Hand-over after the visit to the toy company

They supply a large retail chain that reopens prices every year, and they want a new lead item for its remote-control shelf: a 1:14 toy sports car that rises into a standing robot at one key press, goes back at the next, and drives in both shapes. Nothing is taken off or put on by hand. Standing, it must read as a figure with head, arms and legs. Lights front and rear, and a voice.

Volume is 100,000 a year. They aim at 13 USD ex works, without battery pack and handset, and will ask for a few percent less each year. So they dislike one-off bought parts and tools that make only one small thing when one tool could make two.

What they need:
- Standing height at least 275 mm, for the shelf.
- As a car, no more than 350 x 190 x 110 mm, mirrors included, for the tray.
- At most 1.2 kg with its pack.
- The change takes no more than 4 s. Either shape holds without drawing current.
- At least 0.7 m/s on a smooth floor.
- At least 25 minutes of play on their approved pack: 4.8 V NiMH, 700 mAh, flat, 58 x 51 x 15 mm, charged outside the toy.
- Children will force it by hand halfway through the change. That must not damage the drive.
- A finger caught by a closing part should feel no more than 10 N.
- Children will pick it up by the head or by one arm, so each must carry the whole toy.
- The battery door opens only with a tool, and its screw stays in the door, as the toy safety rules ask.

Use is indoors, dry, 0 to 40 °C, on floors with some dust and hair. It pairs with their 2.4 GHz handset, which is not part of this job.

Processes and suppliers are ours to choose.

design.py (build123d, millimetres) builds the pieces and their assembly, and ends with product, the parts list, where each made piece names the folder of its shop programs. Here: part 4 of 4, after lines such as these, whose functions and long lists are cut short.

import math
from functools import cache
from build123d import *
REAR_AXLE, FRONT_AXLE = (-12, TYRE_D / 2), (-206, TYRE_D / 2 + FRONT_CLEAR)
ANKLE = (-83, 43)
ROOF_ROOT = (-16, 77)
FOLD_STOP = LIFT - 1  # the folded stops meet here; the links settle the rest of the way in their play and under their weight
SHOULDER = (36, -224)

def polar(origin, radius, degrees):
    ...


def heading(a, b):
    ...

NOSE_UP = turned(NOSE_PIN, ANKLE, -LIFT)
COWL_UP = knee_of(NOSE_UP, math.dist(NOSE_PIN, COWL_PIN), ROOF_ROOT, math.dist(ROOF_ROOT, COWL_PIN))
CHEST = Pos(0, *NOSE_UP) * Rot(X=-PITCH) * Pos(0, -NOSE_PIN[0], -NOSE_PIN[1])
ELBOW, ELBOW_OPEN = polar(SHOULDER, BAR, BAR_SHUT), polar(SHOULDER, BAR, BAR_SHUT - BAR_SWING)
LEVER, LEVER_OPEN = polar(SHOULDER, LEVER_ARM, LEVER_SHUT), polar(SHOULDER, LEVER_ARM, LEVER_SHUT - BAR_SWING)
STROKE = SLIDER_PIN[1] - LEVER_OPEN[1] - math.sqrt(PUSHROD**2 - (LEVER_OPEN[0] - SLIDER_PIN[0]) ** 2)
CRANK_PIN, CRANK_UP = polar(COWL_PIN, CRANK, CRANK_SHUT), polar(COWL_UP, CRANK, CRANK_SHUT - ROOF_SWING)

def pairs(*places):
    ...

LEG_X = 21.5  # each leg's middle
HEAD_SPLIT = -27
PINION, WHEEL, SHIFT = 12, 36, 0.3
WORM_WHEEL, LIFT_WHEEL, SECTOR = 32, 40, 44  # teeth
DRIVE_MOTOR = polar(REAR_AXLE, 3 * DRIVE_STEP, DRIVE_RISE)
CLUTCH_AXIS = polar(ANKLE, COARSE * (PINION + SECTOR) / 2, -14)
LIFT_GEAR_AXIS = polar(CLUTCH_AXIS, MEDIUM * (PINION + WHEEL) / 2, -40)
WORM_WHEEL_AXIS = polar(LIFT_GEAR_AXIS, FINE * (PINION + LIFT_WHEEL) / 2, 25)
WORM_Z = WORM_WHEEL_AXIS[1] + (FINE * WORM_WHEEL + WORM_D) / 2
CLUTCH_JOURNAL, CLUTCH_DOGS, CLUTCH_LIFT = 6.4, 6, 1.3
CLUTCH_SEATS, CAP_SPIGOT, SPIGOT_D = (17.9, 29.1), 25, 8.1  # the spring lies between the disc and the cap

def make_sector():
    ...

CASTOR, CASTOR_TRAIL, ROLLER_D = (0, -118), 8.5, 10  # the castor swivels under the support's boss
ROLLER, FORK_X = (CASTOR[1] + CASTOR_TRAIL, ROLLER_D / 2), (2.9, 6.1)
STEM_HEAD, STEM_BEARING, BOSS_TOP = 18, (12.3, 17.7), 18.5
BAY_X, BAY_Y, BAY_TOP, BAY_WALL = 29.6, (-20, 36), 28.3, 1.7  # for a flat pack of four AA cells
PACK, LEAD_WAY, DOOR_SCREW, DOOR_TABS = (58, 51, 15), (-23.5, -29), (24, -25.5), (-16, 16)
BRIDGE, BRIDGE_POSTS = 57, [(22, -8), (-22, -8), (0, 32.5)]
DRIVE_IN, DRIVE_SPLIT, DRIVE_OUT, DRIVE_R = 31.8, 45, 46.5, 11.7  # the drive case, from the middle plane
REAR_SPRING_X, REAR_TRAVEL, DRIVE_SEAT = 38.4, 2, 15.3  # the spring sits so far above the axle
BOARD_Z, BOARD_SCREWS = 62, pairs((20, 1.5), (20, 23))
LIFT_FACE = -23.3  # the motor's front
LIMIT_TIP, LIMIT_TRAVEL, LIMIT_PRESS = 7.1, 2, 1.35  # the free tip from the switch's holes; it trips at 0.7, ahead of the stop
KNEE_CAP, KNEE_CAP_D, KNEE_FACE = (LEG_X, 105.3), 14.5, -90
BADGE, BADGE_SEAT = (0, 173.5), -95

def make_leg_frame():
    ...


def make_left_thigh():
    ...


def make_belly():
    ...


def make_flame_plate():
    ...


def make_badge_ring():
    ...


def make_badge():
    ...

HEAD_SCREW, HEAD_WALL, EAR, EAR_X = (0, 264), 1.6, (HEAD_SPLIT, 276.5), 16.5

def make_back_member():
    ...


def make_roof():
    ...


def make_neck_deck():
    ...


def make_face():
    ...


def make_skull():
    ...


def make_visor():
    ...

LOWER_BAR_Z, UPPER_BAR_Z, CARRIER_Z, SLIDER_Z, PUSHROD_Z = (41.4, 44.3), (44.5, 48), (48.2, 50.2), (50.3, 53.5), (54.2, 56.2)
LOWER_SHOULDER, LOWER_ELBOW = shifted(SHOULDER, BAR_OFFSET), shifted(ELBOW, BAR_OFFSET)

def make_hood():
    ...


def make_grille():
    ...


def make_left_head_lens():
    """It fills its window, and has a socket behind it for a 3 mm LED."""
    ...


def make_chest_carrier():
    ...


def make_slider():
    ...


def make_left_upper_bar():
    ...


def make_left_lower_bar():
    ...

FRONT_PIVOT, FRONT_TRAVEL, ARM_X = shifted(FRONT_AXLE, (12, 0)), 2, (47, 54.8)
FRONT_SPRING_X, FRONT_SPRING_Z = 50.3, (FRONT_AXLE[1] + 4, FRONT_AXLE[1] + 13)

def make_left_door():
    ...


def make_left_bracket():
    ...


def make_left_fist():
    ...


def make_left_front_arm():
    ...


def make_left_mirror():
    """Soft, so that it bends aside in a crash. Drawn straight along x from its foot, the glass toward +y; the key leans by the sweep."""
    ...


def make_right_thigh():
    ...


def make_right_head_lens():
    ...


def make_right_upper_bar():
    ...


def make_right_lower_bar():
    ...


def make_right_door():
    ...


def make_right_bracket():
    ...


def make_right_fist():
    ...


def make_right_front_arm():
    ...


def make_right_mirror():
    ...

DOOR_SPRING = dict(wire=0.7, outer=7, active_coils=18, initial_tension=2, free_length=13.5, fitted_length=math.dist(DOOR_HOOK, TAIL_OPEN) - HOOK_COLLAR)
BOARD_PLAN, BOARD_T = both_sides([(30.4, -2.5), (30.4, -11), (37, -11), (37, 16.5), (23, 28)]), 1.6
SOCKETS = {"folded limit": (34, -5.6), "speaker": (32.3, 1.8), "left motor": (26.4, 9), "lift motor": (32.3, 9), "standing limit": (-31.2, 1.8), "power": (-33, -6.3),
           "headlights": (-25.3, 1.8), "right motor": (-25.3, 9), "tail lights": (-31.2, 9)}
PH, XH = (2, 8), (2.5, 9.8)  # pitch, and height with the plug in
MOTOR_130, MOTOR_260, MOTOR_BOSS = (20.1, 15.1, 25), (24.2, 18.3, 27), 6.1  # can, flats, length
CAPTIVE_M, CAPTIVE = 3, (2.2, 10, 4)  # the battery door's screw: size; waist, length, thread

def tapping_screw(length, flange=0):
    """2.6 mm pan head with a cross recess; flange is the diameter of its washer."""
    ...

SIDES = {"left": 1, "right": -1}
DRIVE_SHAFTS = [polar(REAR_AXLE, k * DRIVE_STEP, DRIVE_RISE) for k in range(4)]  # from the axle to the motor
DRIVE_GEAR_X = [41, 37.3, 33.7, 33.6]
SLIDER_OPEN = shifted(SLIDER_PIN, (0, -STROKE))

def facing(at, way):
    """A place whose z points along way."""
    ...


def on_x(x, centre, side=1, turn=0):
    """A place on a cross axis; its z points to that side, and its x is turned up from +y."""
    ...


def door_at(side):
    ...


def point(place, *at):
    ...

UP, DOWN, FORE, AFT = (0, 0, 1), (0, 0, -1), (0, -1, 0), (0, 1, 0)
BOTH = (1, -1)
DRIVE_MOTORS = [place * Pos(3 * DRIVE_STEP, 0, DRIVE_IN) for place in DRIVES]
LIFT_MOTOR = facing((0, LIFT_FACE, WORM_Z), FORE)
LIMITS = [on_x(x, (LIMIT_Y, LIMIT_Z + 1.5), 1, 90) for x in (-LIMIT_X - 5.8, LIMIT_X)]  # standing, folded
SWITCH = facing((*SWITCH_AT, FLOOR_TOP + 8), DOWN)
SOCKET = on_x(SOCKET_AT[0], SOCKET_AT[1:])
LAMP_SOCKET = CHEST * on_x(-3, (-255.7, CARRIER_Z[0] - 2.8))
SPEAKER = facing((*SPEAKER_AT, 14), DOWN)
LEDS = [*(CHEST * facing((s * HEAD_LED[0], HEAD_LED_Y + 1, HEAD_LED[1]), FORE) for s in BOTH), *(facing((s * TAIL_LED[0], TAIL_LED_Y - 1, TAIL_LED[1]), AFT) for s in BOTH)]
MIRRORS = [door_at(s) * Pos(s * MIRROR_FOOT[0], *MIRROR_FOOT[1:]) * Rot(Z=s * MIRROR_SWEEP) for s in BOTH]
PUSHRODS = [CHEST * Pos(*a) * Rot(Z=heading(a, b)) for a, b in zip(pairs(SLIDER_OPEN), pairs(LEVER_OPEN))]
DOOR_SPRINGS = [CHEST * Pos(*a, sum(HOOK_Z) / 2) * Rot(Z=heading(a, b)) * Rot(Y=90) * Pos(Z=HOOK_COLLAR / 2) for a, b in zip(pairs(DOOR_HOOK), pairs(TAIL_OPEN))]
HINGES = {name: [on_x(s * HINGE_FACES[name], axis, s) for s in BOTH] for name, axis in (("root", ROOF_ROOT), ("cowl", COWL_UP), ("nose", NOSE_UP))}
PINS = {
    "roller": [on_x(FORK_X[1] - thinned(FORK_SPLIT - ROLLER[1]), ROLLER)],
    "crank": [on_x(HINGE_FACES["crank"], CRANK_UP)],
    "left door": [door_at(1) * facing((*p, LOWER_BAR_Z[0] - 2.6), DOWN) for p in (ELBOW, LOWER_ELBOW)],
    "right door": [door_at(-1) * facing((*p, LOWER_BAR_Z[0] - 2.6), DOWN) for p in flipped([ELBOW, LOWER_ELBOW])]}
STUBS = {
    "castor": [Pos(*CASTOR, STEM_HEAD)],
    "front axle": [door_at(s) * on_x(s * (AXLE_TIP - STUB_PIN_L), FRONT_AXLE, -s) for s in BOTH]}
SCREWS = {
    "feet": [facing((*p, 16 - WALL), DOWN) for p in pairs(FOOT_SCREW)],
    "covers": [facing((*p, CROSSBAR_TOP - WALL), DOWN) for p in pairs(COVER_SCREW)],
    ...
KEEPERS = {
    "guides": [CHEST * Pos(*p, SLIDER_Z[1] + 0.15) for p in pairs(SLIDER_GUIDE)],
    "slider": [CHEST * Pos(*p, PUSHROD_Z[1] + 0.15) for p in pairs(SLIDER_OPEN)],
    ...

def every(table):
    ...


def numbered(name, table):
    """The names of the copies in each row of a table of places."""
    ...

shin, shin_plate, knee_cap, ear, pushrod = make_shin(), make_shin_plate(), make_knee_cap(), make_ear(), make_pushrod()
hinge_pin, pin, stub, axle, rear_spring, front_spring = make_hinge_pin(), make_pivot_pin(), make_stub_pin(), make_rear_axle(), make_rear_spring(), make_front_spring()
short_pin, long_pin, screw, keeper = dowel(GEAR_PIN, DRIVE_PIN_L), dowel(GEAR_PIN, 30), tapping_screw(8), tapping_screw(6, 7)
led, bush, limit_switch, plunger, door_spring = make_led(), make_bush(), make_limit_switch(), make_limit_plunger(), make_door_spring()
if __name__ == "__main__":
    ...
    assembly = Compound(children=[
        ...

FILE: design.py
        on_x(0, ANKLE) * make_sector(),  # Sector-1
        Pos() * make_leg_frame(),  # Leg frame-1
        *[Pos(s * LEG_X) * shin for s in BOTH],  # Shin
        *[Pos(s * LEG_X) * shin_plate for s in BOTH],  # Shin plate
        Pos() * make_left_thigh(),  # Left thigh-1
        Pos() * make_right_thigh(),  # Right thigh-1
        *[facing((x, KNEE_FACE, z), FORE) * knee_cap for x, z in pairs(KNEE_CAP)],  # Knee cap
        Pos() * make_belly(),  # Belly plate-1
        Pos() * make_flame_plate(),  # Flame plate-1
        facing((BADGE[0], BADGE_SEAT, BADGE[1]), FORE) * make_badge_ring(),  # Badge ring-1
        facing((BADGE[0], BADGE_SEAT, BADGE[1]), FORE) * make_badge(),  # Badge-1
        Pos() * make_back_member(),  # Back member-1
        Pos() * make_roof(),  # Roof panel-1
        Pos() * make_neck_deck(),  # Neck deck-1
        Pos() * make_face(),  # Face-1
        Pos() * make_skull(),  # Skull-1
        Pos() * make_visor(),  # Visor-1
        *[on_x(s * EAR_X, EAR, s) * ear for s in BOTH],  # Ear
        CHEST * make_chest_carrier(),  # Chest carrier-1
        CHEST * make_hood(),  # Hood-1
        CHEST * make_grille(),  # Grille-1
        CHEST * make_left_head_lens(),  # Left headlight lens-1
        CHEST * make_right_head_lens(),  # Right headlight lens-1
        CHEST * Pos(0, -STROKE) * make_slider(),  # Arm slider-1
        *[place * pushrod for place in PUSHRODS],  # Pushrod
        CHEST * make_left_upper_bar(),  # Left upper bar-1
        CHEST * make_right_upper_bar(),  # Right upper bar-1
        CHEST * make_left_lower_bar(),  # Left lower bar-1
        CHEST * make_right_lower_bar(),  # Right lower bar-1
        *[place * door_spring for place in DOOR_SPRINGS],  # Door spring
        door_at(1) * make_left_door(),  # Left door-1
        door_at(-1) * make_right_door(),  # Right door-1
        door_at(1) * make_left_bracket(),  # Left door bracket-1
        door_at(-1) * make_right_bracket(),  # Right door bracket-1
        door_at(1) * make_left_fist(),  # Left fist-1
        door_at(-1) * make_right_fist(),  # Right fist-1
        door_at(1) * make_left_front_arm(),  # Left wheel arm-1
        door_at(-1) * make_right_front_arm(),  # Right wheel arm-1
        *[door_at(s) * Pos(s * FRONT_SPRING_X, FRONT_AXLE[0], FRONT_SPRING_Z[0]) * front_spring for s in BOTH],  # Front spring
        MIRRORS[0] * make_left_mirror(),  # Left mirror-1
        MIRRORS[1] * make_right_mirror(),  # Right mirror-1
        *[place * hinge_pin for place in every(HINGES)],  # Hinge pin
        *[place * pin for place in every(PINS)],  # Pivot pin
        *[place * stub for place in every(STUBS)],  # Stub pin
        *[place * screw for place in every(SCREWS)],  # Screw
        facing((HEAD_SCREW[0], HEAD_SPLIT + 2.6, HEAD_SCREW[1]), AFT) * tapping_screw(10),  # Head screw-1
        *[place * keeper for place in every(KEEPERS)],  # Flanged screw
    ])

    pins = numbered("Hinge pin", HINGES) | numbered("Pivot pin", PINS) | numbered("Stub pin", STUBS)
    screws, keepers = numbered("Screw", SCREWS), numbered("Flanged screw", KEEPERS)
    red, black, grey, white = "#c4161c paint", "#141416 plastic", "#5a5857 paint", "white plastic"
    moulded = {
        ("ABS", red): ["Foot", "Left pivot cover", "Right pivot cover", "Rear shell", "Shin", "Left thigh", "Right thigh", "Flame plate", "Badge ring", "Face", "Skull", "Hood",
                       "Left door", "Right door", "Left fist", "Right fist"],
        ("ABS", black): ["Chassis", "Foot plate", "Rear glazing", "Left quarter window", "Right quarter window", "Bridge", "Battery door", "Drive case", "Drive lid", "Rim", "Lift case", "Lift lid",
                         "Leg frame", "Shin plate", "Knee cap", "Badge", "Back member", "Roof panel", "Neck deck", "Visor", "Ear", "Chest carrier", "Grille",
                         "Left door bracket", "Right door bracket", "Castor cap"],
        ("TPU", black): ["Left mirror", "Right mirror"],
        ("ABS", grey): ["Belly plate"],
        ("acetal (POM)", black): ["Roller", "Castor fork", "Sector", "Pushrod", "Left wheel arm", "Right wheel arm"],
        ("PA6-GF30", black): ["Arm slider", "Left upper bar", "Right upper bar", "Left lower bar", "Right lower bar"],
        ("PA6", white): ["Clutch disc"],
        ("acetal (POM)", white): ["Motor pinion", "Drive gear", "Axle gear", "Worm", "Worm wheel", "Lift gear", "Lift pinion", "Clutch gear", "Clutch cap"],
        ("PS", "#1b2a9c plastic"): ["Left headlight lens", "Right headlight lens"],
        ("PS", "#7a0b10 plastic"): ["Left tail lens", "Right tail lens"],
        ("rubber", "black rubber"): ["Tyre"],
        ("cold-heading steel C10C", "nickel"): ["Hinge pin", "Pivot pin", "Stub pin", "Rear axle", "Clutch shaft"],
        ("spring steel", "steel"): ["Clutch spring", "Rear spring", "Front spring", "Door spring"],
        ("FR4", "green plastic"): ["Main board"]}
    motor_130 = "small brushed DC motor 130, 4.8 V, 11000 rpm, 1.6 A stalled, knurled shaft, suppressed by capacitors"
    motor_260 = "small brushed DC motor 260, 4.8 V, 9500 rpm, 1.8 A stalled, knurled shaft, suppressed by capacitors"
    slide_switch, microswitch = "slide switch SPDT, 12.7 x 6.9, 4 mm travel, lever 4, 5 A 12 V", "long-stroke plunger limit switch SPDT, 12.8 mm, 2 mm travel, 1 A"
    bought = {
        "Battery pack": {"bought": "NiMH battery pack 4 x AA flat, 4.8 V 700 mAh, with a resettable fuse and a lead for a keyed plug", "finish": "green plastic", "grams": 85},
        "Battery socket": {"bought": "JST SM in-line socket, 2 poles, keyed, 3 A", "finish": black, "grams": 0.7},
        "Battery plug": {"bought": "JST SM in-line plug, 2 poles, keyed and latching, 3 A", "finish": black, "grams": 0.5},
        "Lamp socket": {"bought": "Molex PicoBlade in-line socket, 2 poles, keyed, 1 A", "finish": white, "grams": 0.15},
        "Lamp plug": {"bought": "Molex PicoBlade plug, 2 poles, keyed, 1 A", "finish": white, "grams": 0.05},
        "Battery screw": {"bought": "captive pan head screw M3 x 10, waisted to 2.2, thread 4 long", "finish": "blackened steel", "material": "steel", "grams": 0.7,
                          "threads": [{"male": True, "d": 3, "pitch": 0.5, "from": [0, 0, CAPTIVE[2] - CAPTIVE[1]], "to": [0, 0, -CAPTIVE[1]]}]},
        "Battery screw insert": {"bought": "INSERT M3x4"},
        "Speaker": {"bought": "mylar voice speaker, 28 mm, 8 ohm, 0.5 W", "finish": "zinc steel", "grams": 5.5},
        "Power switch": {"bought": slide_switch, "finish": "zinc steel", "grams": 1.6},
        "Power switch lever": {"bought": slide_switch, "finish": black, "grams": 0.1},
        "Limit switch": {"bought": microswitch, "finish": black, "grams": 0.6},
        "Limit plunger": {"bought": microswitch, "finish": white, "grams": 0.02},
        "Headlight LED": {"bought": "LED 3 mm blue, 20 mA", "finish": "clear", "grams": 0.15},
        "Tail light LED": {"bought": "LED 3 mm red, 20 mA", "finish": "clear", "grams": 0.15},
        "Drive motor": {"bought": motor_130, "finish": "zinc steel", "grams": 15.8},
        "Drive motor shaft": {"bought": motor_130, "finish": "steel", "grams": 0.8},
        "Lift motor": {"bought": motor_260, "finish": "zinc steel", "grams": 27},
        "Lift motor shaft": {"bought": motor_260, "finish": "steel", "grams": 1},
        "Axle bush": {"bought": "sintered bronze bush 3 x 5 x 3", "finish": "bronze", "material": "sintered bronze", "grams": 0.25},
        "Drive gear pin": {"bought": "ISO2338 2x12"},
        "Lift gear pin": {"bought": "ISO2338 2x30"},
        "Clutch clip": {"bought": "DIN6799 2.3"},
        "Ankle shaft": {"bought": "ground steel shaft 4 x 90", "finish": "steel", "material": "steel", "grams": 8.9},
        "Screw": {"bought": "TAPPING 2.6x8", "finish": "blackened steel"},
        "Head screw": {"bought": "TAPPING 2.6x10", "finish": "blackened steel"},
        "Flanged screw": {"bought": "washer-head tapping screw 2.6 x 6, flange 7", "finish": "blackened steel", "material": "steel", "grams": 0.5,
                          "threads": [{"male": True, "d": 2.6, "pitch": -0.9, "from": [0, 0, 0], "to": [0, 0, -6]}]}}
    pieces = {name: {"folder": name.lower().replace(" ", "_"), "material": material, "finish": finish} for (material, finish), names in moulded.items() for name in names} | bought

    def copies(name, count):
        return [f"{name}-{k + 1}" for k in range(count)]

    def hinge(name, on, moves, at, axis=(1, 0, 0), **more):
        return {"name": name, "type": "hinge", "on": on, "moves": moves, "at": list(at), "axis": list(axis), **more}

    chest_up, chest_aft = (list(Vector(point(CHEST, *way)) - CHEST.position) for way in (UP, AFT))
    leg_shells = [*copies("Shin", 2), "Left thigh-1", "Right thigh-1", "Belly plate-1"]
    bodies = {
        "base": ["Chassis-1"],
        "legs": ["Leg frame-1", "Sector-1", "Ankle shaft-1", *leg_shells, *copies("Shin plate", 2), *copies("Knee cap", 2), "Flame plate-1", "Badge ring-1", "Badge-1", *screws["legs"], *pins["nose"]],
        "chest": ["Chest carrier-1", "Hood-1", "Grille-1", "Left headlight lens-1", "Right headlight lens-1", *copies("Headlight LED", 2),
                  "Lamp socket-1", "Lamp plug-1", *copies("Door spring", 2), *pins["cowl"], *screws["hood"], *keepers["guides"], *keepers["hooks"]],
        "roof": ["Back member-1", "Roof panel-1", "Neck deck-1", "Face-1", "Skull-1", "Visor-1", *copies("Ear", 2), *pins["crank"], *screws["roof"], *screws["deck"], "Head screw-1"],
        "slider": ["Arm slider-1", *keepers["slider"]],
        "castor": ["Castor fork-1", *pins["castor"], *pins["roller"]],
        "roller": ["Roller-1"],
        "clutch": ["Lift pinion-1", "Clutch shaft-1", "Clutch spring-1", "Clutch cap-1", "Clutch clip-1"],
        "clutch gear": ["Clutch gear-1"],
        "clutch disc": ["Clutch disc-1"],
        "lift gear": ["Lift gear-1"],
        "worm wheel": ["Worm wheel-1"],
        "worm": ["Worm-1", "Lift motor shaft-1"],
        "switch lever": ["Power switch lever-1"],
        "standing plunger": ["Limit plunger-1"],
        "folded plunger": ["Limit plunger-2"]}
    joints = [
        hinge("lift", "base", "legs", (0, *ANKLE), range=[0, FOLD_STOP]),
        hinge("chest pitch", "legs", "chest", (0, *NOSE_UP)),
        hinge("roof hinge", "base", "roof", (0, *ROOF_ROOT)),
        {"name": "arm slider", "type": "slide", "on": "chest", "moves": "slider", "at": point(CHEST, 0, SLIDER_OPEN[1], SLIDER_Z[0]), "axis": chest_aft},
        hinge("castor", "base", "castor", (*CASTOR, sum(STEM_BEARING) / 2), UP),
        hinge("roller", "castor", "roller", (0, *ROLLER)),
        hinge("clutch", "base", "clutch", (0, *CLUTCH_AXIS)),
        {"name": "clutch disc", "type": "slide", "on": "clutch", "moves": "clutch disc", "at": [CLUTCH_SEATS[0], *CLUTCH_AXIS], "axis": [1, 0, 0], "range": [0, CLUTCH_LIFT]},
        hinge("clutch gear", "base", "clutch gear", (13, *CLUTCH_AXIS)),
        hinge("lift gear", "base", "lift gear", (0, *LIFT_GEAR_AXIS)),
        hinge("worm wheel", "base", "worm wheel", (0, *WORM_WHEEL_AXIS)),
        hinge("worm", "base", "worm", (0, LIFT_FACE, WORM_Z), FORE),
        {"name": "power switch", "type": "slide", "on": "base", "moves": "switch lever", "at": point(SWITCH, 0, 0, 8), "axis": [1, 0, 0], "range": [0, 4]},
        *({"name": f"{end} limit", "type": "slide", "on": "base", "moves": f"{end} plunger", "at": point(place, -1.5, 5, 2.9), "axis": list(AFT), "range": [-press, LIMIT_TRAVEL - press]}
          for end, place, press in zip(("standing", "folded"), LIMITS, (LIMIT_PRESS, 0)))]
    loops = [
        {"between": ["roof", "chest"], "at": [0, *COWL_UP], "axis": [1, 0, 0]},
        {"between": ["slider", "roof"], "type": "slot", "at": [0, *CRANK_UP], "axis": [1, 0, 0], "along": chest_up}]
    followers = [{"joint": f"{end} limit", "between": [f"Limit plunger-{n}", "Leg frame-1"], "toward": -1} for n, end in enumerate(("standing", "folded"), 1)]
    couples = [
        {"follows": "clutch", "drive": "lift", "ratio": -SECTOR / PINION, "between": ["Lift pinion-1", "Sector-1"]},
        {"follows": "clutch gear", "drive": "clutch", "ratio": 1, "between": ["Clutch gear-1", "Clutch disc-1"]},  # by the dogs, which ride over at 1.1 N m on the legs
        {"follows": "lift gear", "drive": "clutch gear", "ratio": -WHEEL / PINION, "between": ["Lift gear-1", "Clutch gear-1"]},
        {"follows": "worm wheel", "drive": "lift gear", "ratio": -LIFT_WHEEL / PINION, "between": ["Worm wheel-1", "Lift gear-1"]},
        {"follows": "worm", "drive": "worm wheel", "ratio": -WORM_WHEEL, "between": ["Worm-1", "Worm wheel-1"]}]
    joins = [
        ["Rear glazing-1", "Rear shell-1", "glue"], ["Speaker-1", "Chassis-1", "glue"], ["Power switch-1", "Chassis-1", "glue"],
        ["Battery plug-1", "Battery socket-1", "press"], ["Battery screw insert-1", "Chassis-1", "press"], ["Lamp socket-1", "Chest carrier-1", "glue"], ["Lamp plug-1", "Lamp socket-1", "press"],
        [pins["roller"][0], "Castor fork-1", "press"], [pins["castor"][0], "Castor fork-1", "press"], ["Castor cap-1", "Chassis-1", "glue"], ["Worm-1", "Lift motor shaft-1", "press"],
        *([copy, "Lift lid-1", "press"] for copy in copies("Lift gear pin", 2)), ["Limit switch-1", "Lift lid-1", "glue"], ["Limit switch-2", "Lift case-1", "glue"],
        ["Flame plate-1", "Belly plate-1", "glue"], ["Badge ring-1", "Belly plate-1", "glue"], ["Badge-1", "Badge ring-1", "glue"],
        *([copy, f"{holder}-1", "press"] for row, holder in (("root", "Bridge"), ("cowl", "Chest carrier"), ("nose", "Leg frame"), ("crank", "Back member")) for copy in pins[row]),
        ["Visor-1", "Face-1", "glue"], ["Grille-1", "Hood-1", "glue"]]
    springs = [{"copy": "Clutch spring-1", "from": ["clutch", [CLUTCH_SEATS[1], *CLUTCH_AXIS]], "to": ["clutch disc", [CLUTCH_SEATS[0], *CLUTCH_AXIS]]}]
    stops = [{"joint": "lift", "at": at, "between": [copy, "Lift case-1"]} for at, copy in ((0, "Leg frame-1"), (FOLD_STOP, "Sector-1"))]
    stops += [{"joint": "lift", "at": FOLD_STOP, "between": ["Back member-1", "Lift case-1"]}]
    stops += [{"joint": "clutch disc", "at": at, "between": ["Clutch disc-1", other]} for at, other in ((0, "Clutch gear-1"), (CLUTCH_LIFT, "Clutch cap-1"))]
    drives = [{"joint": "lift", "by": ["Lift motor-1", "Lift motor shaft-1"], "rated": 0.7, "peak": 1.1, "speed": 40}]

    for n, (side, s) in enumerate(SIDES.items(), 1):
        hand, door = side.title(), door_at(s)
        at = lambda place, xy, z: point(place, s * xy[0], xy[1], z)
        first, second = f"Drive gear-{2 * n - 1}", f"Drive gear-{2 * n}"
        bodies |= {
            f"{side} drive": [f"Drive case-{n}", f"Drive lid-{n}", f"Drive motor-{n}", f"Drive gear pin-{2 * n - 1}", f"Drive gear pin-{2 * n}",
                              f"Axle bush-{2 * n - 1}", f"Axle bush-{2 * n}", *screws[f"{side} drive"]],
            f"{side} rotor": [f"Drive motor shaft-{n}", f"Motor pinion-{n}"],
            f"{side} first gear": [first],
            f"{side} second gear": [second],
            f"{side} rear wheel": [f"Rear axle-{n}", f"Axle gear-{n}", f"Rim-{n}", f"Tyre-{n}"],
            f"{side} pushrod": [f"Pushrod-{n}"],
            f"{side} upper bar": [f"{hand} upper bar-1", *(keepers[row][n - 1] for row in ("levers", "upper shoulders", "tails"))],
            f"{side} lower bar": [f"{hand} lower bar-1", keepers["lower shoulders"][n - 1]],
            f"{side} door": [f"{hand} door-1", f"{hand} door bracket-1", f"{hand} fist-1", f"{hand} mirror-1", f"Front spring-{n}", *pins[f"{side} door"], *screws[f"{side} door"], keepers["front arms"][n - 1]],
            f"{side} wheel arm": [f"{hand} wheel arm-1"],
            f"{side} front wheel": [pins["front axle"][n - 1], f"Rim-{n + 2}", f"Tyre-{n + 2}"]}
        rear_swing = -math.degrees(REAR_TRAVEL / (DRIVE_MOTOR[0] - REAR_AXLE[0] + 2))
        front_swing = -math.degrees(FRONT_TRAVEL / (FRONT_PIVOT[0] - FRONT_AXLE[0] + 1.6))
        joints += [
            hinge(f"{side} rear suspension", "base", f"{side} drive", (s * DRIVE_SPLIT, *DRIVE_MOTOR), range=[rear_swing, 0]),
            *(hinge(f"{side} {name}", f"{side} drive", f"{side} {name}", (s * x, *shaft)) for name, x, shaft in zip(("rear wheel", "second gear", "first gear", "rotor"), DRIVE_GEAR_X, DRIVE_SHAFTS)),
            hinge(f"{side} shoulder", "chest", f"{side} upper bar", at(CHEST, SHOULDER, UPPER_BAR_Z[1]), chest_up),
            hinge(f"{side} lower shoulder", "chest", f"{side} lower bar", at(CHEST, LOWER_SHOULDER, LOWER_BAR_Z[1]), chest_up),
            hinge(f"{side} pushrod", "slider", f"{side} pushrod", at(CHEST, SLIDER_OPEN, PUSHROD_Z[0]), chest_up),
            hinge(f"{side} door pivot", f"{side} upper bar", f"{side} door", at(CHEST, ELBOW_OPEN, UPPER_BAR_Z[1]), chest_up),
            hinge(f"{side} front suspension", f"{side} door", f"{side} wheel arm", point(door, s * FRONT_SPRING_X, *FRONT_PIVOT), range=[front_swing, 0]),
            hinge(f"{side} front wheel", f"{side} wheel arm", f"{side} front wheel", point(door, s * ARM_X[1], *FRONT_AXLE))]
        loops += [
            {"between": [f"{side} pushrod", f"{side} upper bar"], "at": at(CHEST, LEVER_OPEN, PUSHROD_Z[0]), "axis": chest_up},
            {"between": [f"{side} lower bar", f"{side} door"], "at": at(door, LOWER_ELBOW, LOWER_BAR_Z[1]), "axis": chest_up}]
        couples += [{"follows": f"{side} {fast}", "drive": f"{side} {slow}", "ratio": -WHEEL / PINION, "between": list(gears)} for fast, slow, *gears in (
            ("second gear", "rear wheel", second, f"Axle gear-{n}"), ("first gear", "second gear", first, second), ("rotor", "first gear", f"Motor pinion-{n}", first))]
        joins += [[a, b, "press"] for a, b in (
            (f"Drive motor-{n}", f"Drive case-{n}"), (f"Motor pinion-{n}", f"Drive motor shaft-{n}"),
            (f"Axle bush-{2 * n - 1}", f"Drive case-{n}"), (f"Axle bush-{2 * n}", f"Drive lid-{n}"),
            (f"Axle gear-{n}", f"Rear axle-{n}"), (f"Rim-{n}", f"Rear axle-{n}"), (f"Rim-{n + 2}", pins["front axle"][n - 1]), (f"Tyre-{n}", f"Rim-{n}"), (f"Tyre-{n + 2}", f"Rim-{n + 2}"),
            *((copy, f"{hand} door bracket-1") for copy in pins[f"{side} door"]))]
        joins += [[a, b, "glue"] for a, b in (
            (f"Foot plate-{n}", f"Foot-{n}"), (f"Shin plate-{n}", f"Shin-{n}"), (f"{hand} quarter window-1", "Rear shell-1"), (f"{hand} mirror-1", f"{hand} door-1"),
            (f"Ear-{n}", "Face-1"), (f"Knee cap-{n}", f"{hand} thigh-1"), (f"{hand} headlight lens-1", "Hood-1"), (f"{hand} tail lens-1", "Rear shell-1"),
            (f"Headlight LED-{n}", f"{hand} headlight lens-1"), (f"Tail light LED-{n}", "Bridge-1"))]
        springs += [
            {"copy": f"Rear spring-{n}", "from": ["base", [s * REAR_SPRING_X, REAR_AXLE[0], BRIDGE]], "to": [f"{side} drive", [s * REAR_SPRING_X, REAR_AXLE[0], REAR_AXLE[1] + DRIVE_SEAT]]},
            {"copy": f"Door spring-{n}", "from": ["chest", point(DOOR_SPRINGS[n - 1])], "to": [f"{side} upper bar", point(DOOR_SPRINGS[n - 1], 0, 0, DOOR_SPRING["fitted_length"])]},
            {"copy": f"Front spring-{n}", "from": [f"{side} door", point(door, s * FRONT_SPRING_X, FRONT_AXLE[0], FRONT_SPRING_Z[1])],
             "to": [f"{side} wheel arm", point(door, s * FRONT_SPRING_X, FRONT_AXLE[0], FRONT_SPRING_Z[0])]}]
        stops += [{"joint": f"{side} {end} suspension", "at": angle, "between": pair} for end, angle, pair in (
            ("rear", 0, [f"Drive case-{n}", "Chassis-1"]), ("rear", rear_swing, [f"Drive case-{n}", "Bridge-1"]),
            ("front", 0, [f"{hand} wheel arm-1", f"{hand} fist-1"]), ("front", front_swing, [f"{hand} wheel arm-1", f"{hand} fist-1"]))]
        drives.append({"joint": f"{side} rear wheel", "by": [f"Drive motor-{n}", f"Drive motor shaft-{n}"], "rated": 0.03, "peak": 0.1, "speed": 2000})

    def put(names, way=None, travel=40, **more):
        return {"put": [names] if isinstance(names, str) else list(names), **({"from": list(way), "travel": travel} if way else {}), **more}

    def group(name, *steps):
        return {"group": name, "steps": list(steps)}

    def each_side(names, out, travel):
        """Left and right copies in turn; out is 1 from outside and -1 from the middle."""
        return [put(name, (out * s, 0, 0), travel) for name, s in zip(names, BOTH)]

    chest_down, chest_fore, left, right = [-v for v in chest_up], [-v for v in chest_aft], (1, 0, 0), (-1, 0, 0)
    order = []
    for n, (side, s) in enumerate(SIDES.items(), 1):
        hand, out, inward = side.title(), (s, 0, 0), (-s, 0, 0)
        order += [
            group(f"{side} rear wheel", put(f"Rim-{n}"), put(f"Tyre-{n}", inward)),
            group(f"{side} axle", put(f"Rear axle-{n}"), put(f"Axle gear-{n}", out)),
            # the wheel is pressed on last, with an anvil through the case on the axle's tail
            group(f"{side} drive", put(f"Drive case-{n}"), put(f"Axle bush-{2 * n - 1}", inward), put([f"Drive motor-{n}", f"Drive motor shaft-{n}"], inward), put(f"Motor pinion-{n}", out),
                  put([f"Drive gear pin-{2 * n - 1}", f"Drive gear pin-{2 * n}"], out), put(f"Drive gear-{2 * n - 1}", out), put(f"Drive gear-{2 * n}", out),
                  put(f"@{side} axle", out), put(f"Drive lid-{n}", out), put(f"Axle bush-{2 * n}", out), put(screws[f"{side} drive"], out), put(f"@{side} rear wheel", out)),
            group(f"{side} front wheel", put(f"Rim-{n + 2}"), put(f"Tyre-{n + 2}", inward)),
            group(f"{side} wheel arm", put(f"{hand} wheel arm-1"), put(pins["front axle"][n - 1], inward)),
            group(f"{side} fist", put(f"{hand} fist-1"), put(f"Front spring-{n}", out), put(f"@{side} wheel arm", out), put(keepers["front arms"][n - 1], out), put(f"@{side} front wheel", out)),
            group(f"{side} door", put(f"{hand} door-1"), put(f"{hand} mirror-1", out), put(f"{hand} door bracket-1", inward), put(f"@{side} fist", inward, 60), put(screws[f"{side} door"], inward)),
            group(f"{side} foot", put(f"Foot-{n}"), put(f"Foot plate-{n}", UP)),
            group(f"{side} shin", put(f"Shin-{n}"), put(f"Shin plate-{n}", FORE)),
            group(f"{side} thigh", put(f"{hand} thigh-1"), put(f"Knee cap-{n}", FORE)),
            group(f"{side} headlight", put(f"{hand} headlight lens-1"), put(f"Headlight LED-{n}", chest_aft))]
    off_mesh = polar((0, 0), 3, heading(CLUTCH_AXIS, ANKLE))
    order += [
        group("lift motor", put(["Lift motor-1", "Lift motor shaft-1"]), put("Worm-1", FORE)),
        group("lift", put("Lift lid-1"), put([*copies("Lift gear pin", 2), "Clutch shaft-1"], left, 50), put("@lift motor", left),
              *(put(name, left, 50) for name in ("Worm wheel-1", "Lift pinion-1", "Lift gear-1", "Clutch gear-1", "Clutch disc-1", "Clutch spring-1", "Clutch cap-1")),
              put("Clutch clip-1", UP, 20), put("Lift case-1", left, 50),
              put(screws["lift case"], right), put(["Limit switch-1", "Limit plunger-1"], right), put(["Limit switch-2", "Limit plunger-2"], left)),
        group("castor", put("Castor fork-1"), put("Roller-1", DOWN), put(pins["roller"], left)),
        group("bridge", put("Bridge-1"), put(copies("Tail light LED", 2), DOWN)),
        group("back", put("Back member-1"), put(pins["crank"], left)),
        group("battery", put("Battery socket-1"), put("Battery plug-1", left)),
        group("belly", put("Belly plate-1"), put("Flame plate-1", FORE), put("Badge ring-1", FORE), put("Badge-1", FORE)),
        # the headlight leads are laid through the frame's slots before the shells close over them
        group("legs", put("Leg frame-1"), put("Sector-1", DOWN, 50), *(put(f"@{name}", FORE) for name in ("left shin", "right shin", "left thigh", "right thigh", "belly")), put(screws["legs"], AFT)),
        group("rear body", put("Rear shell-1"), put(["Rear glazing-1", "Left quarter window-1", "Right quarter window-1"], UP), put(["Left tail lens-1", "Right tail lens-1"], AFT)),
        group("hood", put("Hood-1"), put("Grille-1", chest_fore), put("@left headlight", chest_fore), put("@right headlight", chest_fore)),
        group("chest", put("Chest carrier-1"), *(put(f"{hand} {level} bar-1", chest_down) for level in ("upper", "lower") for hand in ("Left", "Right")),
              put(keepers["upper shoulders"] + keepers["lower shoulders"], chest_up), put("Arm slider-1", chest_up), put(keepers["guides"], chest_up), put(copies("Pushrod", 2), chest_up),
              put(keepers["slider"] + keepers["levers"], chest_up), put(copies("Door spring", 2), chest_down), put(keepers["hooks"] + keepers["tails"], chest_down)),
        group("face", put("Face-1"), put("Visor-1", FORE)),
        group("head", put("Neck deck-1"), put("@face", FORE), put("Skull-1", AFT), put("Head screw-1", AFT), *each_side(copies("Ear", 2), 1, 20)),
        put("Chassis-1"), put("Battery screw insert-1", UP), put("@castor", DOWN), put(pins["castor"], UP), put("Castor cap-1", UP),
        put("Speaker-1", UP), put(["Power switch-1", "Power switch lever-1"], UP), put("@left foot", UP), put("@right foot", UP), put(screws["feet"], DOWN),
        put("@lift", UP, 70), put(screws["lift feet"], UP, 50),
        # the ankle shaft slides in by hand, and the covers shut it in
        put("@legs", path=[[0, *off_mesh], [0, -8, 12], [0, 0, 60]]), put("Ankle shaft-1", left, 100), put(["Left pivot cover-1", "Right pivot cover-1"], UP), put(screws["covers"], DOWN),
        put("@left drive", UP, 60), put("@right drive", UP, 60), put(copies("Rear spring", 2), UP), put("@bridge", UP), put(screws["bridge"], UP), put("Main board-1", UP), put(screws["board"], UP),
        put("@back", UP, 200), *each_side(pins["root"], 1, 50), put("@rear body", path=[[0, 0, 25], [0, 4, 45], [0, 150, 0]]), put(screws["shell"], DOWN, 60),
        put("Roof panel-1", path=[[0, 1.5, 0], [0, 4.2, 20], [0, 40, 0]]), put(screws["roof"], FORE, 30),
        put("@chest", path=[[12 * v for v in chest_up], [0, 0, 120]]), *each_side(pins["nose"], 1, 50), *each_side(pins["cowl"], 1, 50),
        put("Lamp socket-1", chest_fore), put("Lamp plug-1", path=[[5, 0, 0], [0, -30, 0]]), put("@hood", chest_up, 90), put(screws["hood"], chest_down),
        put("@head", path=[[0, -3, 0], [0, 0, 70]]), put(screws["deck"], FORE, 20),
        put("@left door", left, 60), put("@right door", right, 60), put(pins["left door"] + pins["right door"], chest_down, 60),
        put("Battery pack-1", DOWN), put("@battery", DOWN), put("Battery door-1", path=[[0, -2.5, 0], [0, 0, -20]]), put("Battery screw-1", DOWN)]

    def wire(finish, d, *stations):
        """A lead through its stations: points in the base, or (body, point)."""
        held = [s if isinstance(s[0], str) else ("base", s) for s in stations]
        at = [Vector(*p) for _, p in held]
        steps = [(b - a).normalized() for a, b in zip(at, at[1:])]
        return {"d": d, "finish": finish, "through": [[body, list(p), list((a + b).normalized())] for (body, _), p, a, b in zip(held, at, [steps[0], *steps], [*steps, steps[-1]])]}

    def poles(socket):
        (x, y), (pitch, high) = SOCKETS[socket], XH if socket == "power" else PH
        return [[(x, y + k * pitch / 2, BOARD_Z + BOARD_T + high + up) for up in (0, 1)] for k in BOTH]

    def twin(starts, way, ends, d=0.8):
        """A red and a black lead that run side by side."""
        beside = lambda s, k: (s[0], beside(s[1], k)) if isinstance(s[0], str) else tuple(v + k * 0.4 * d for v in s)
        return [wire(f"{colour} plastic", d, *start, *(beside(s, k) for s in way), *end) for colour, k, start, end in zip(("red", "black"), BOTH, starts, ends)]

    def tags(body, place, *tips, back=(0, 0, -1.5)):
        """The last stations of leads that end on a part's terminals."""
        return [[(body, point(place, *at)) for at in (Vector(tip) + Vector(back), tip)] for tip in tips]

    def motor_tags(body, place, motor):
        return tags(body, place, *((k * motor[0] * 0.33, 0, -motor[2] - 2.6) for k in BOTH), back=(0, 0, -1.2))

    led_tags = [tags(body, place, (1.25, 0, -3.8), (-1.25, 0, -3.8)) for body, place in zip(("chest", "chest", "base", "base"), LEDS)]
    socket_tags, plug_tags = tags("base", SOCKET, (1.25, 0, -17), (-1.25, 0, -17)), tags("base", SOCKET, (1.25, 0, 7), (-1.25, 0, 7), back=(0, 0, 1.5))
    lamp_in, lamp_out = tags("chest", LAMP_SOCKET, (0, 0.6, -8), (0, -0.6, -8)), tags("chest", LAMP_SOCKET, (0, 0.6, 1.5), (0, -0.6, 1.5), back=(0, 0, 1.5))
    switch_tags = tags("base", SWITCH, (0, 0, -3.2), (-4.7, 0, -3.2))
    in_chest = lambda *points: [("chest", point(CHEST, *at)) for at in points]
    power_way = [(-36, -8, 78.5), (-41, -13, 74), (-42, -24, 62), (-39, -33, 50)]
    # The socket's leads lie in a loop, so that plug and socket are drawn out of their trough to be parted.
    slack = lambda k: [(-25, -23.5 + k, 14), (-27, -29 + k, 13.3 + k), (-23.5, -32.3, 15.5 + k), (-20.5, -28, 18 + k), (-23, -23, 20.5 + k), *((LEAD_WAY[0] + 0.7 * k, LEAD_WAY[1], z) for z in (26.5, 32))]
    # Rail 4.8 V: NiMH pack with its own fuse, plug and socket, slide switch, "power" socket (all 3 A or more), 1.75 A resettable fuse against a short. The switch cuts every drive.
    # It carries 1.1 A running, and 2.7 A with both drives stalled; the lift and the drives never run together.
    # Rail 3.3 V: regulator on the board, 0.35 A, for the radio module that also plays the voice.
    # Left, right and lift motor: one H-bridge each, by its own socket and a pair of 24 AWG leads. Each has a resettable fuse of its own:
    # 0.5 A for a drive, which a stall's 1.2 to 1.3 A opens within seconds, and 0.75 A for the lift, whose clutch slips before it stalls.
    # Standing and folded limit switch: one input each, by its own socket. Each trips about 14 degrees early, and the lift runs on to its moulded stop.
    # Its red lead ends on the middle tag (NO), and its black lead on the tag at the plunger's end (COM).
    # Speaker: 1 W amplifier, by the "speaker" socket.
    # Headlights (in parallel, up through the right leg to the lamp socket, where the hood plugs in) and tail lights (in series): one transistor, a resistor and a socket each.
    # Each lead ends on the board in a keyed JST plug, which is left undrawn
    cables = [
        *twin([[(14 - k, BAY_Y[0] + y, 16.5 + k * 0.5) for y in (0.1, -1.2)] for k in BOTH], [(15.8, -24, 16), (14.5, -26.2, 13.5), (11.5, -24.6, 12.8)], plug_tags, 1.2),
        wire("red plastic", 1.2, *socket_tags[0][::-1], *slack(1), (-28, -38, 38), (-35, -52, 32), *switch_tags[1]),
        wire("red plastic", 1.2, *poles("power")[0], *((x - 1, y + 1, z + 1) for x, y, z in power_way), (-41, -50, 36), *switch_tags[0]),
        wire("black plastic", 1.2, *poles("power")[1], *power_way, (-29, -32, 41), *slack(-1)[::-1], *socket_tags[1]),
        *twin(poles("speaker"), [(35, -0.5, 76), (40, -6, 73), (43, -22, 62), (42, -42, 38)], tags("base", SPEAKER, (1.6, -8.9, -3.8), (-1.6, -8.9, -3.8), back=(0, 0, -3))),
        *twin(poles("lift motor"), [(34.6, 6.6, 75), (38.6, 4.6, 71), (39.5, 4, 62), (39, 3.6, 55.5), (33, 4.3, 53.3), (24, 5.5, 53.5), (17, 7.5, 55.3)], motor_tags("base", LIFT_MOTOR, MOTOR_260), 1.2),
        *twin(poles("headlights"), [(-29, -1, 76.5), (-36, -3, 77), (-39.5, -11, 71), (-39, -26, 63), (-33, -50, 56), (-29.5, -68, 50), *(("legs", p) for p in (
            (-28.5, -79, 50), (-28, -78.5, 63), (-27, -72, 68), (-27.3, -66, 74), (-27.3, -68.5, 102), (-27, -72, 110), (-26.5, -77, 120), (-25.7, -76.5, 158), (-26.5, -76.5, 180),
            (-32, -76, 190), (-31.5, -76.5, 205))), *in_chest((-31, -250, 29), (-26, -258, 36), (-17.5, -257.3, 44))], lamp_in),
        *twin([end[::-1] for end in lamp_out], in_chest((6, -257, 43), (-6, -260.5, 38), (-22, -259, 36), (-33, -254.5, 36.5), (-38, -248, 38.5), (-42, -240, 40), (-46, -236.5, 43.5)), led_tags[1]),
        *twin([end[::-1] for end in led_tags[1]], in_chest((-48, -237.5, 42), (-44, -243, 36), (-34, -253, 33), (-18, -260, 32), (18, -260, 32), (34, -253, 33), (44, -243, 36), (48, -237.5, 42)), led_tags[0]),
        wire("red plastic", 0.8, *poles("tail lights")[0], (-33.5, 11, 74), (-36.5, 16, 68), (-35.5, 25, 60.5), (-34.5, 27.5, 56), (-32, 26.3, 55), (-29.8, 25.4, 55), led_tags[3][1][1]),
        wire("red plastic", 0.8, led_tags[3][0][1], (-24.6, 25, 55), (-23, 27, 55), (-17, 27.5, 55), (-8, 27, 55), (8, 27, 55), (17, 27.5, 55), (23, 27, 55), (24.6, 25, 55), led_tags[2][1][1]),
        wire("black plastic", 0.8, *poles("tail lights")[1], (-34, 9.5, 74.3), (-37.8, 15, 67.5), (-36.8, 25, 60), (-34, 31, 53), (-24, 34, 49.5), (-8, 37, 51), (8, 37, 51), (24, 34, 49.5), (31.5, 30.5, 52.5),
             (32, 27, 55), (29.8, 25.4, 55), led_tags[2][0][1])]
    for n, (side, s) in enumerate(SIDES.items()):
        way = lambda *points: [(s * x, y, z) for x, y, z in points]
        cables += twin(poles(f"{side} motor"), way((28.6, 6, 76), (34.5, 4.5, 75.4), (39, 1.5, 70.5), (39.5, -1.5, 62), (38.5, -1.2, 53.5), (33, 0.5, 50.5), (22, 3, 50.5), (16, 7, 53)),
                       motor_tags(f"{side} drive", DRIVE_MOTORS[n], MOTOR_130), 1.2)
        cables += twin(poles(("folded limit", "standing limit")[n]), way((36.5, -3, 75.5), (41, -10, 68), (40, -26, 59), (30, -48, 52)), tags("base", LIMITS[1 - n], (0, -5, 2.9), (-5.08, -5, 2.9), back=(2, -1, 0)))
    product = {
        "name": "RC transforming robot car, 1:14",
        "yearly": 100000,
        "pieces": pieces, "bodies": bodies, "joins": joins, "joints": joints, "loops": loops, "couples": couples, "springs": springs, "stops": stops, "drives": drives, "followers": followers,
        # It steers by the difference between its rear wheels. It runs on these and the castor's roller, standing or folded; the front wheels turn freely and stay clear of the floor
        "rolls": {"along": list(FORE), "wheels": [["left rear wheel", "Tyre-1"], ["right rear wheel", "Tyre-2"], ["roller", "Roller-1"]]},
        "order": order, "cables": cables,
        "show": [{"light": True, "seconds": 0.3}, {"move": {"roll": 120}, "seconds": 1}, {"move": {"lift": FOLD_STOP}, "seconds": 2.5}, {"move": {"roll": 0}, "seconds": 1}, {"move": {"lift": 0}, "seconds": 2.5}],
        "spec": {"grams": 1000, "size": [None, None, 310], "volts": 4.8}}
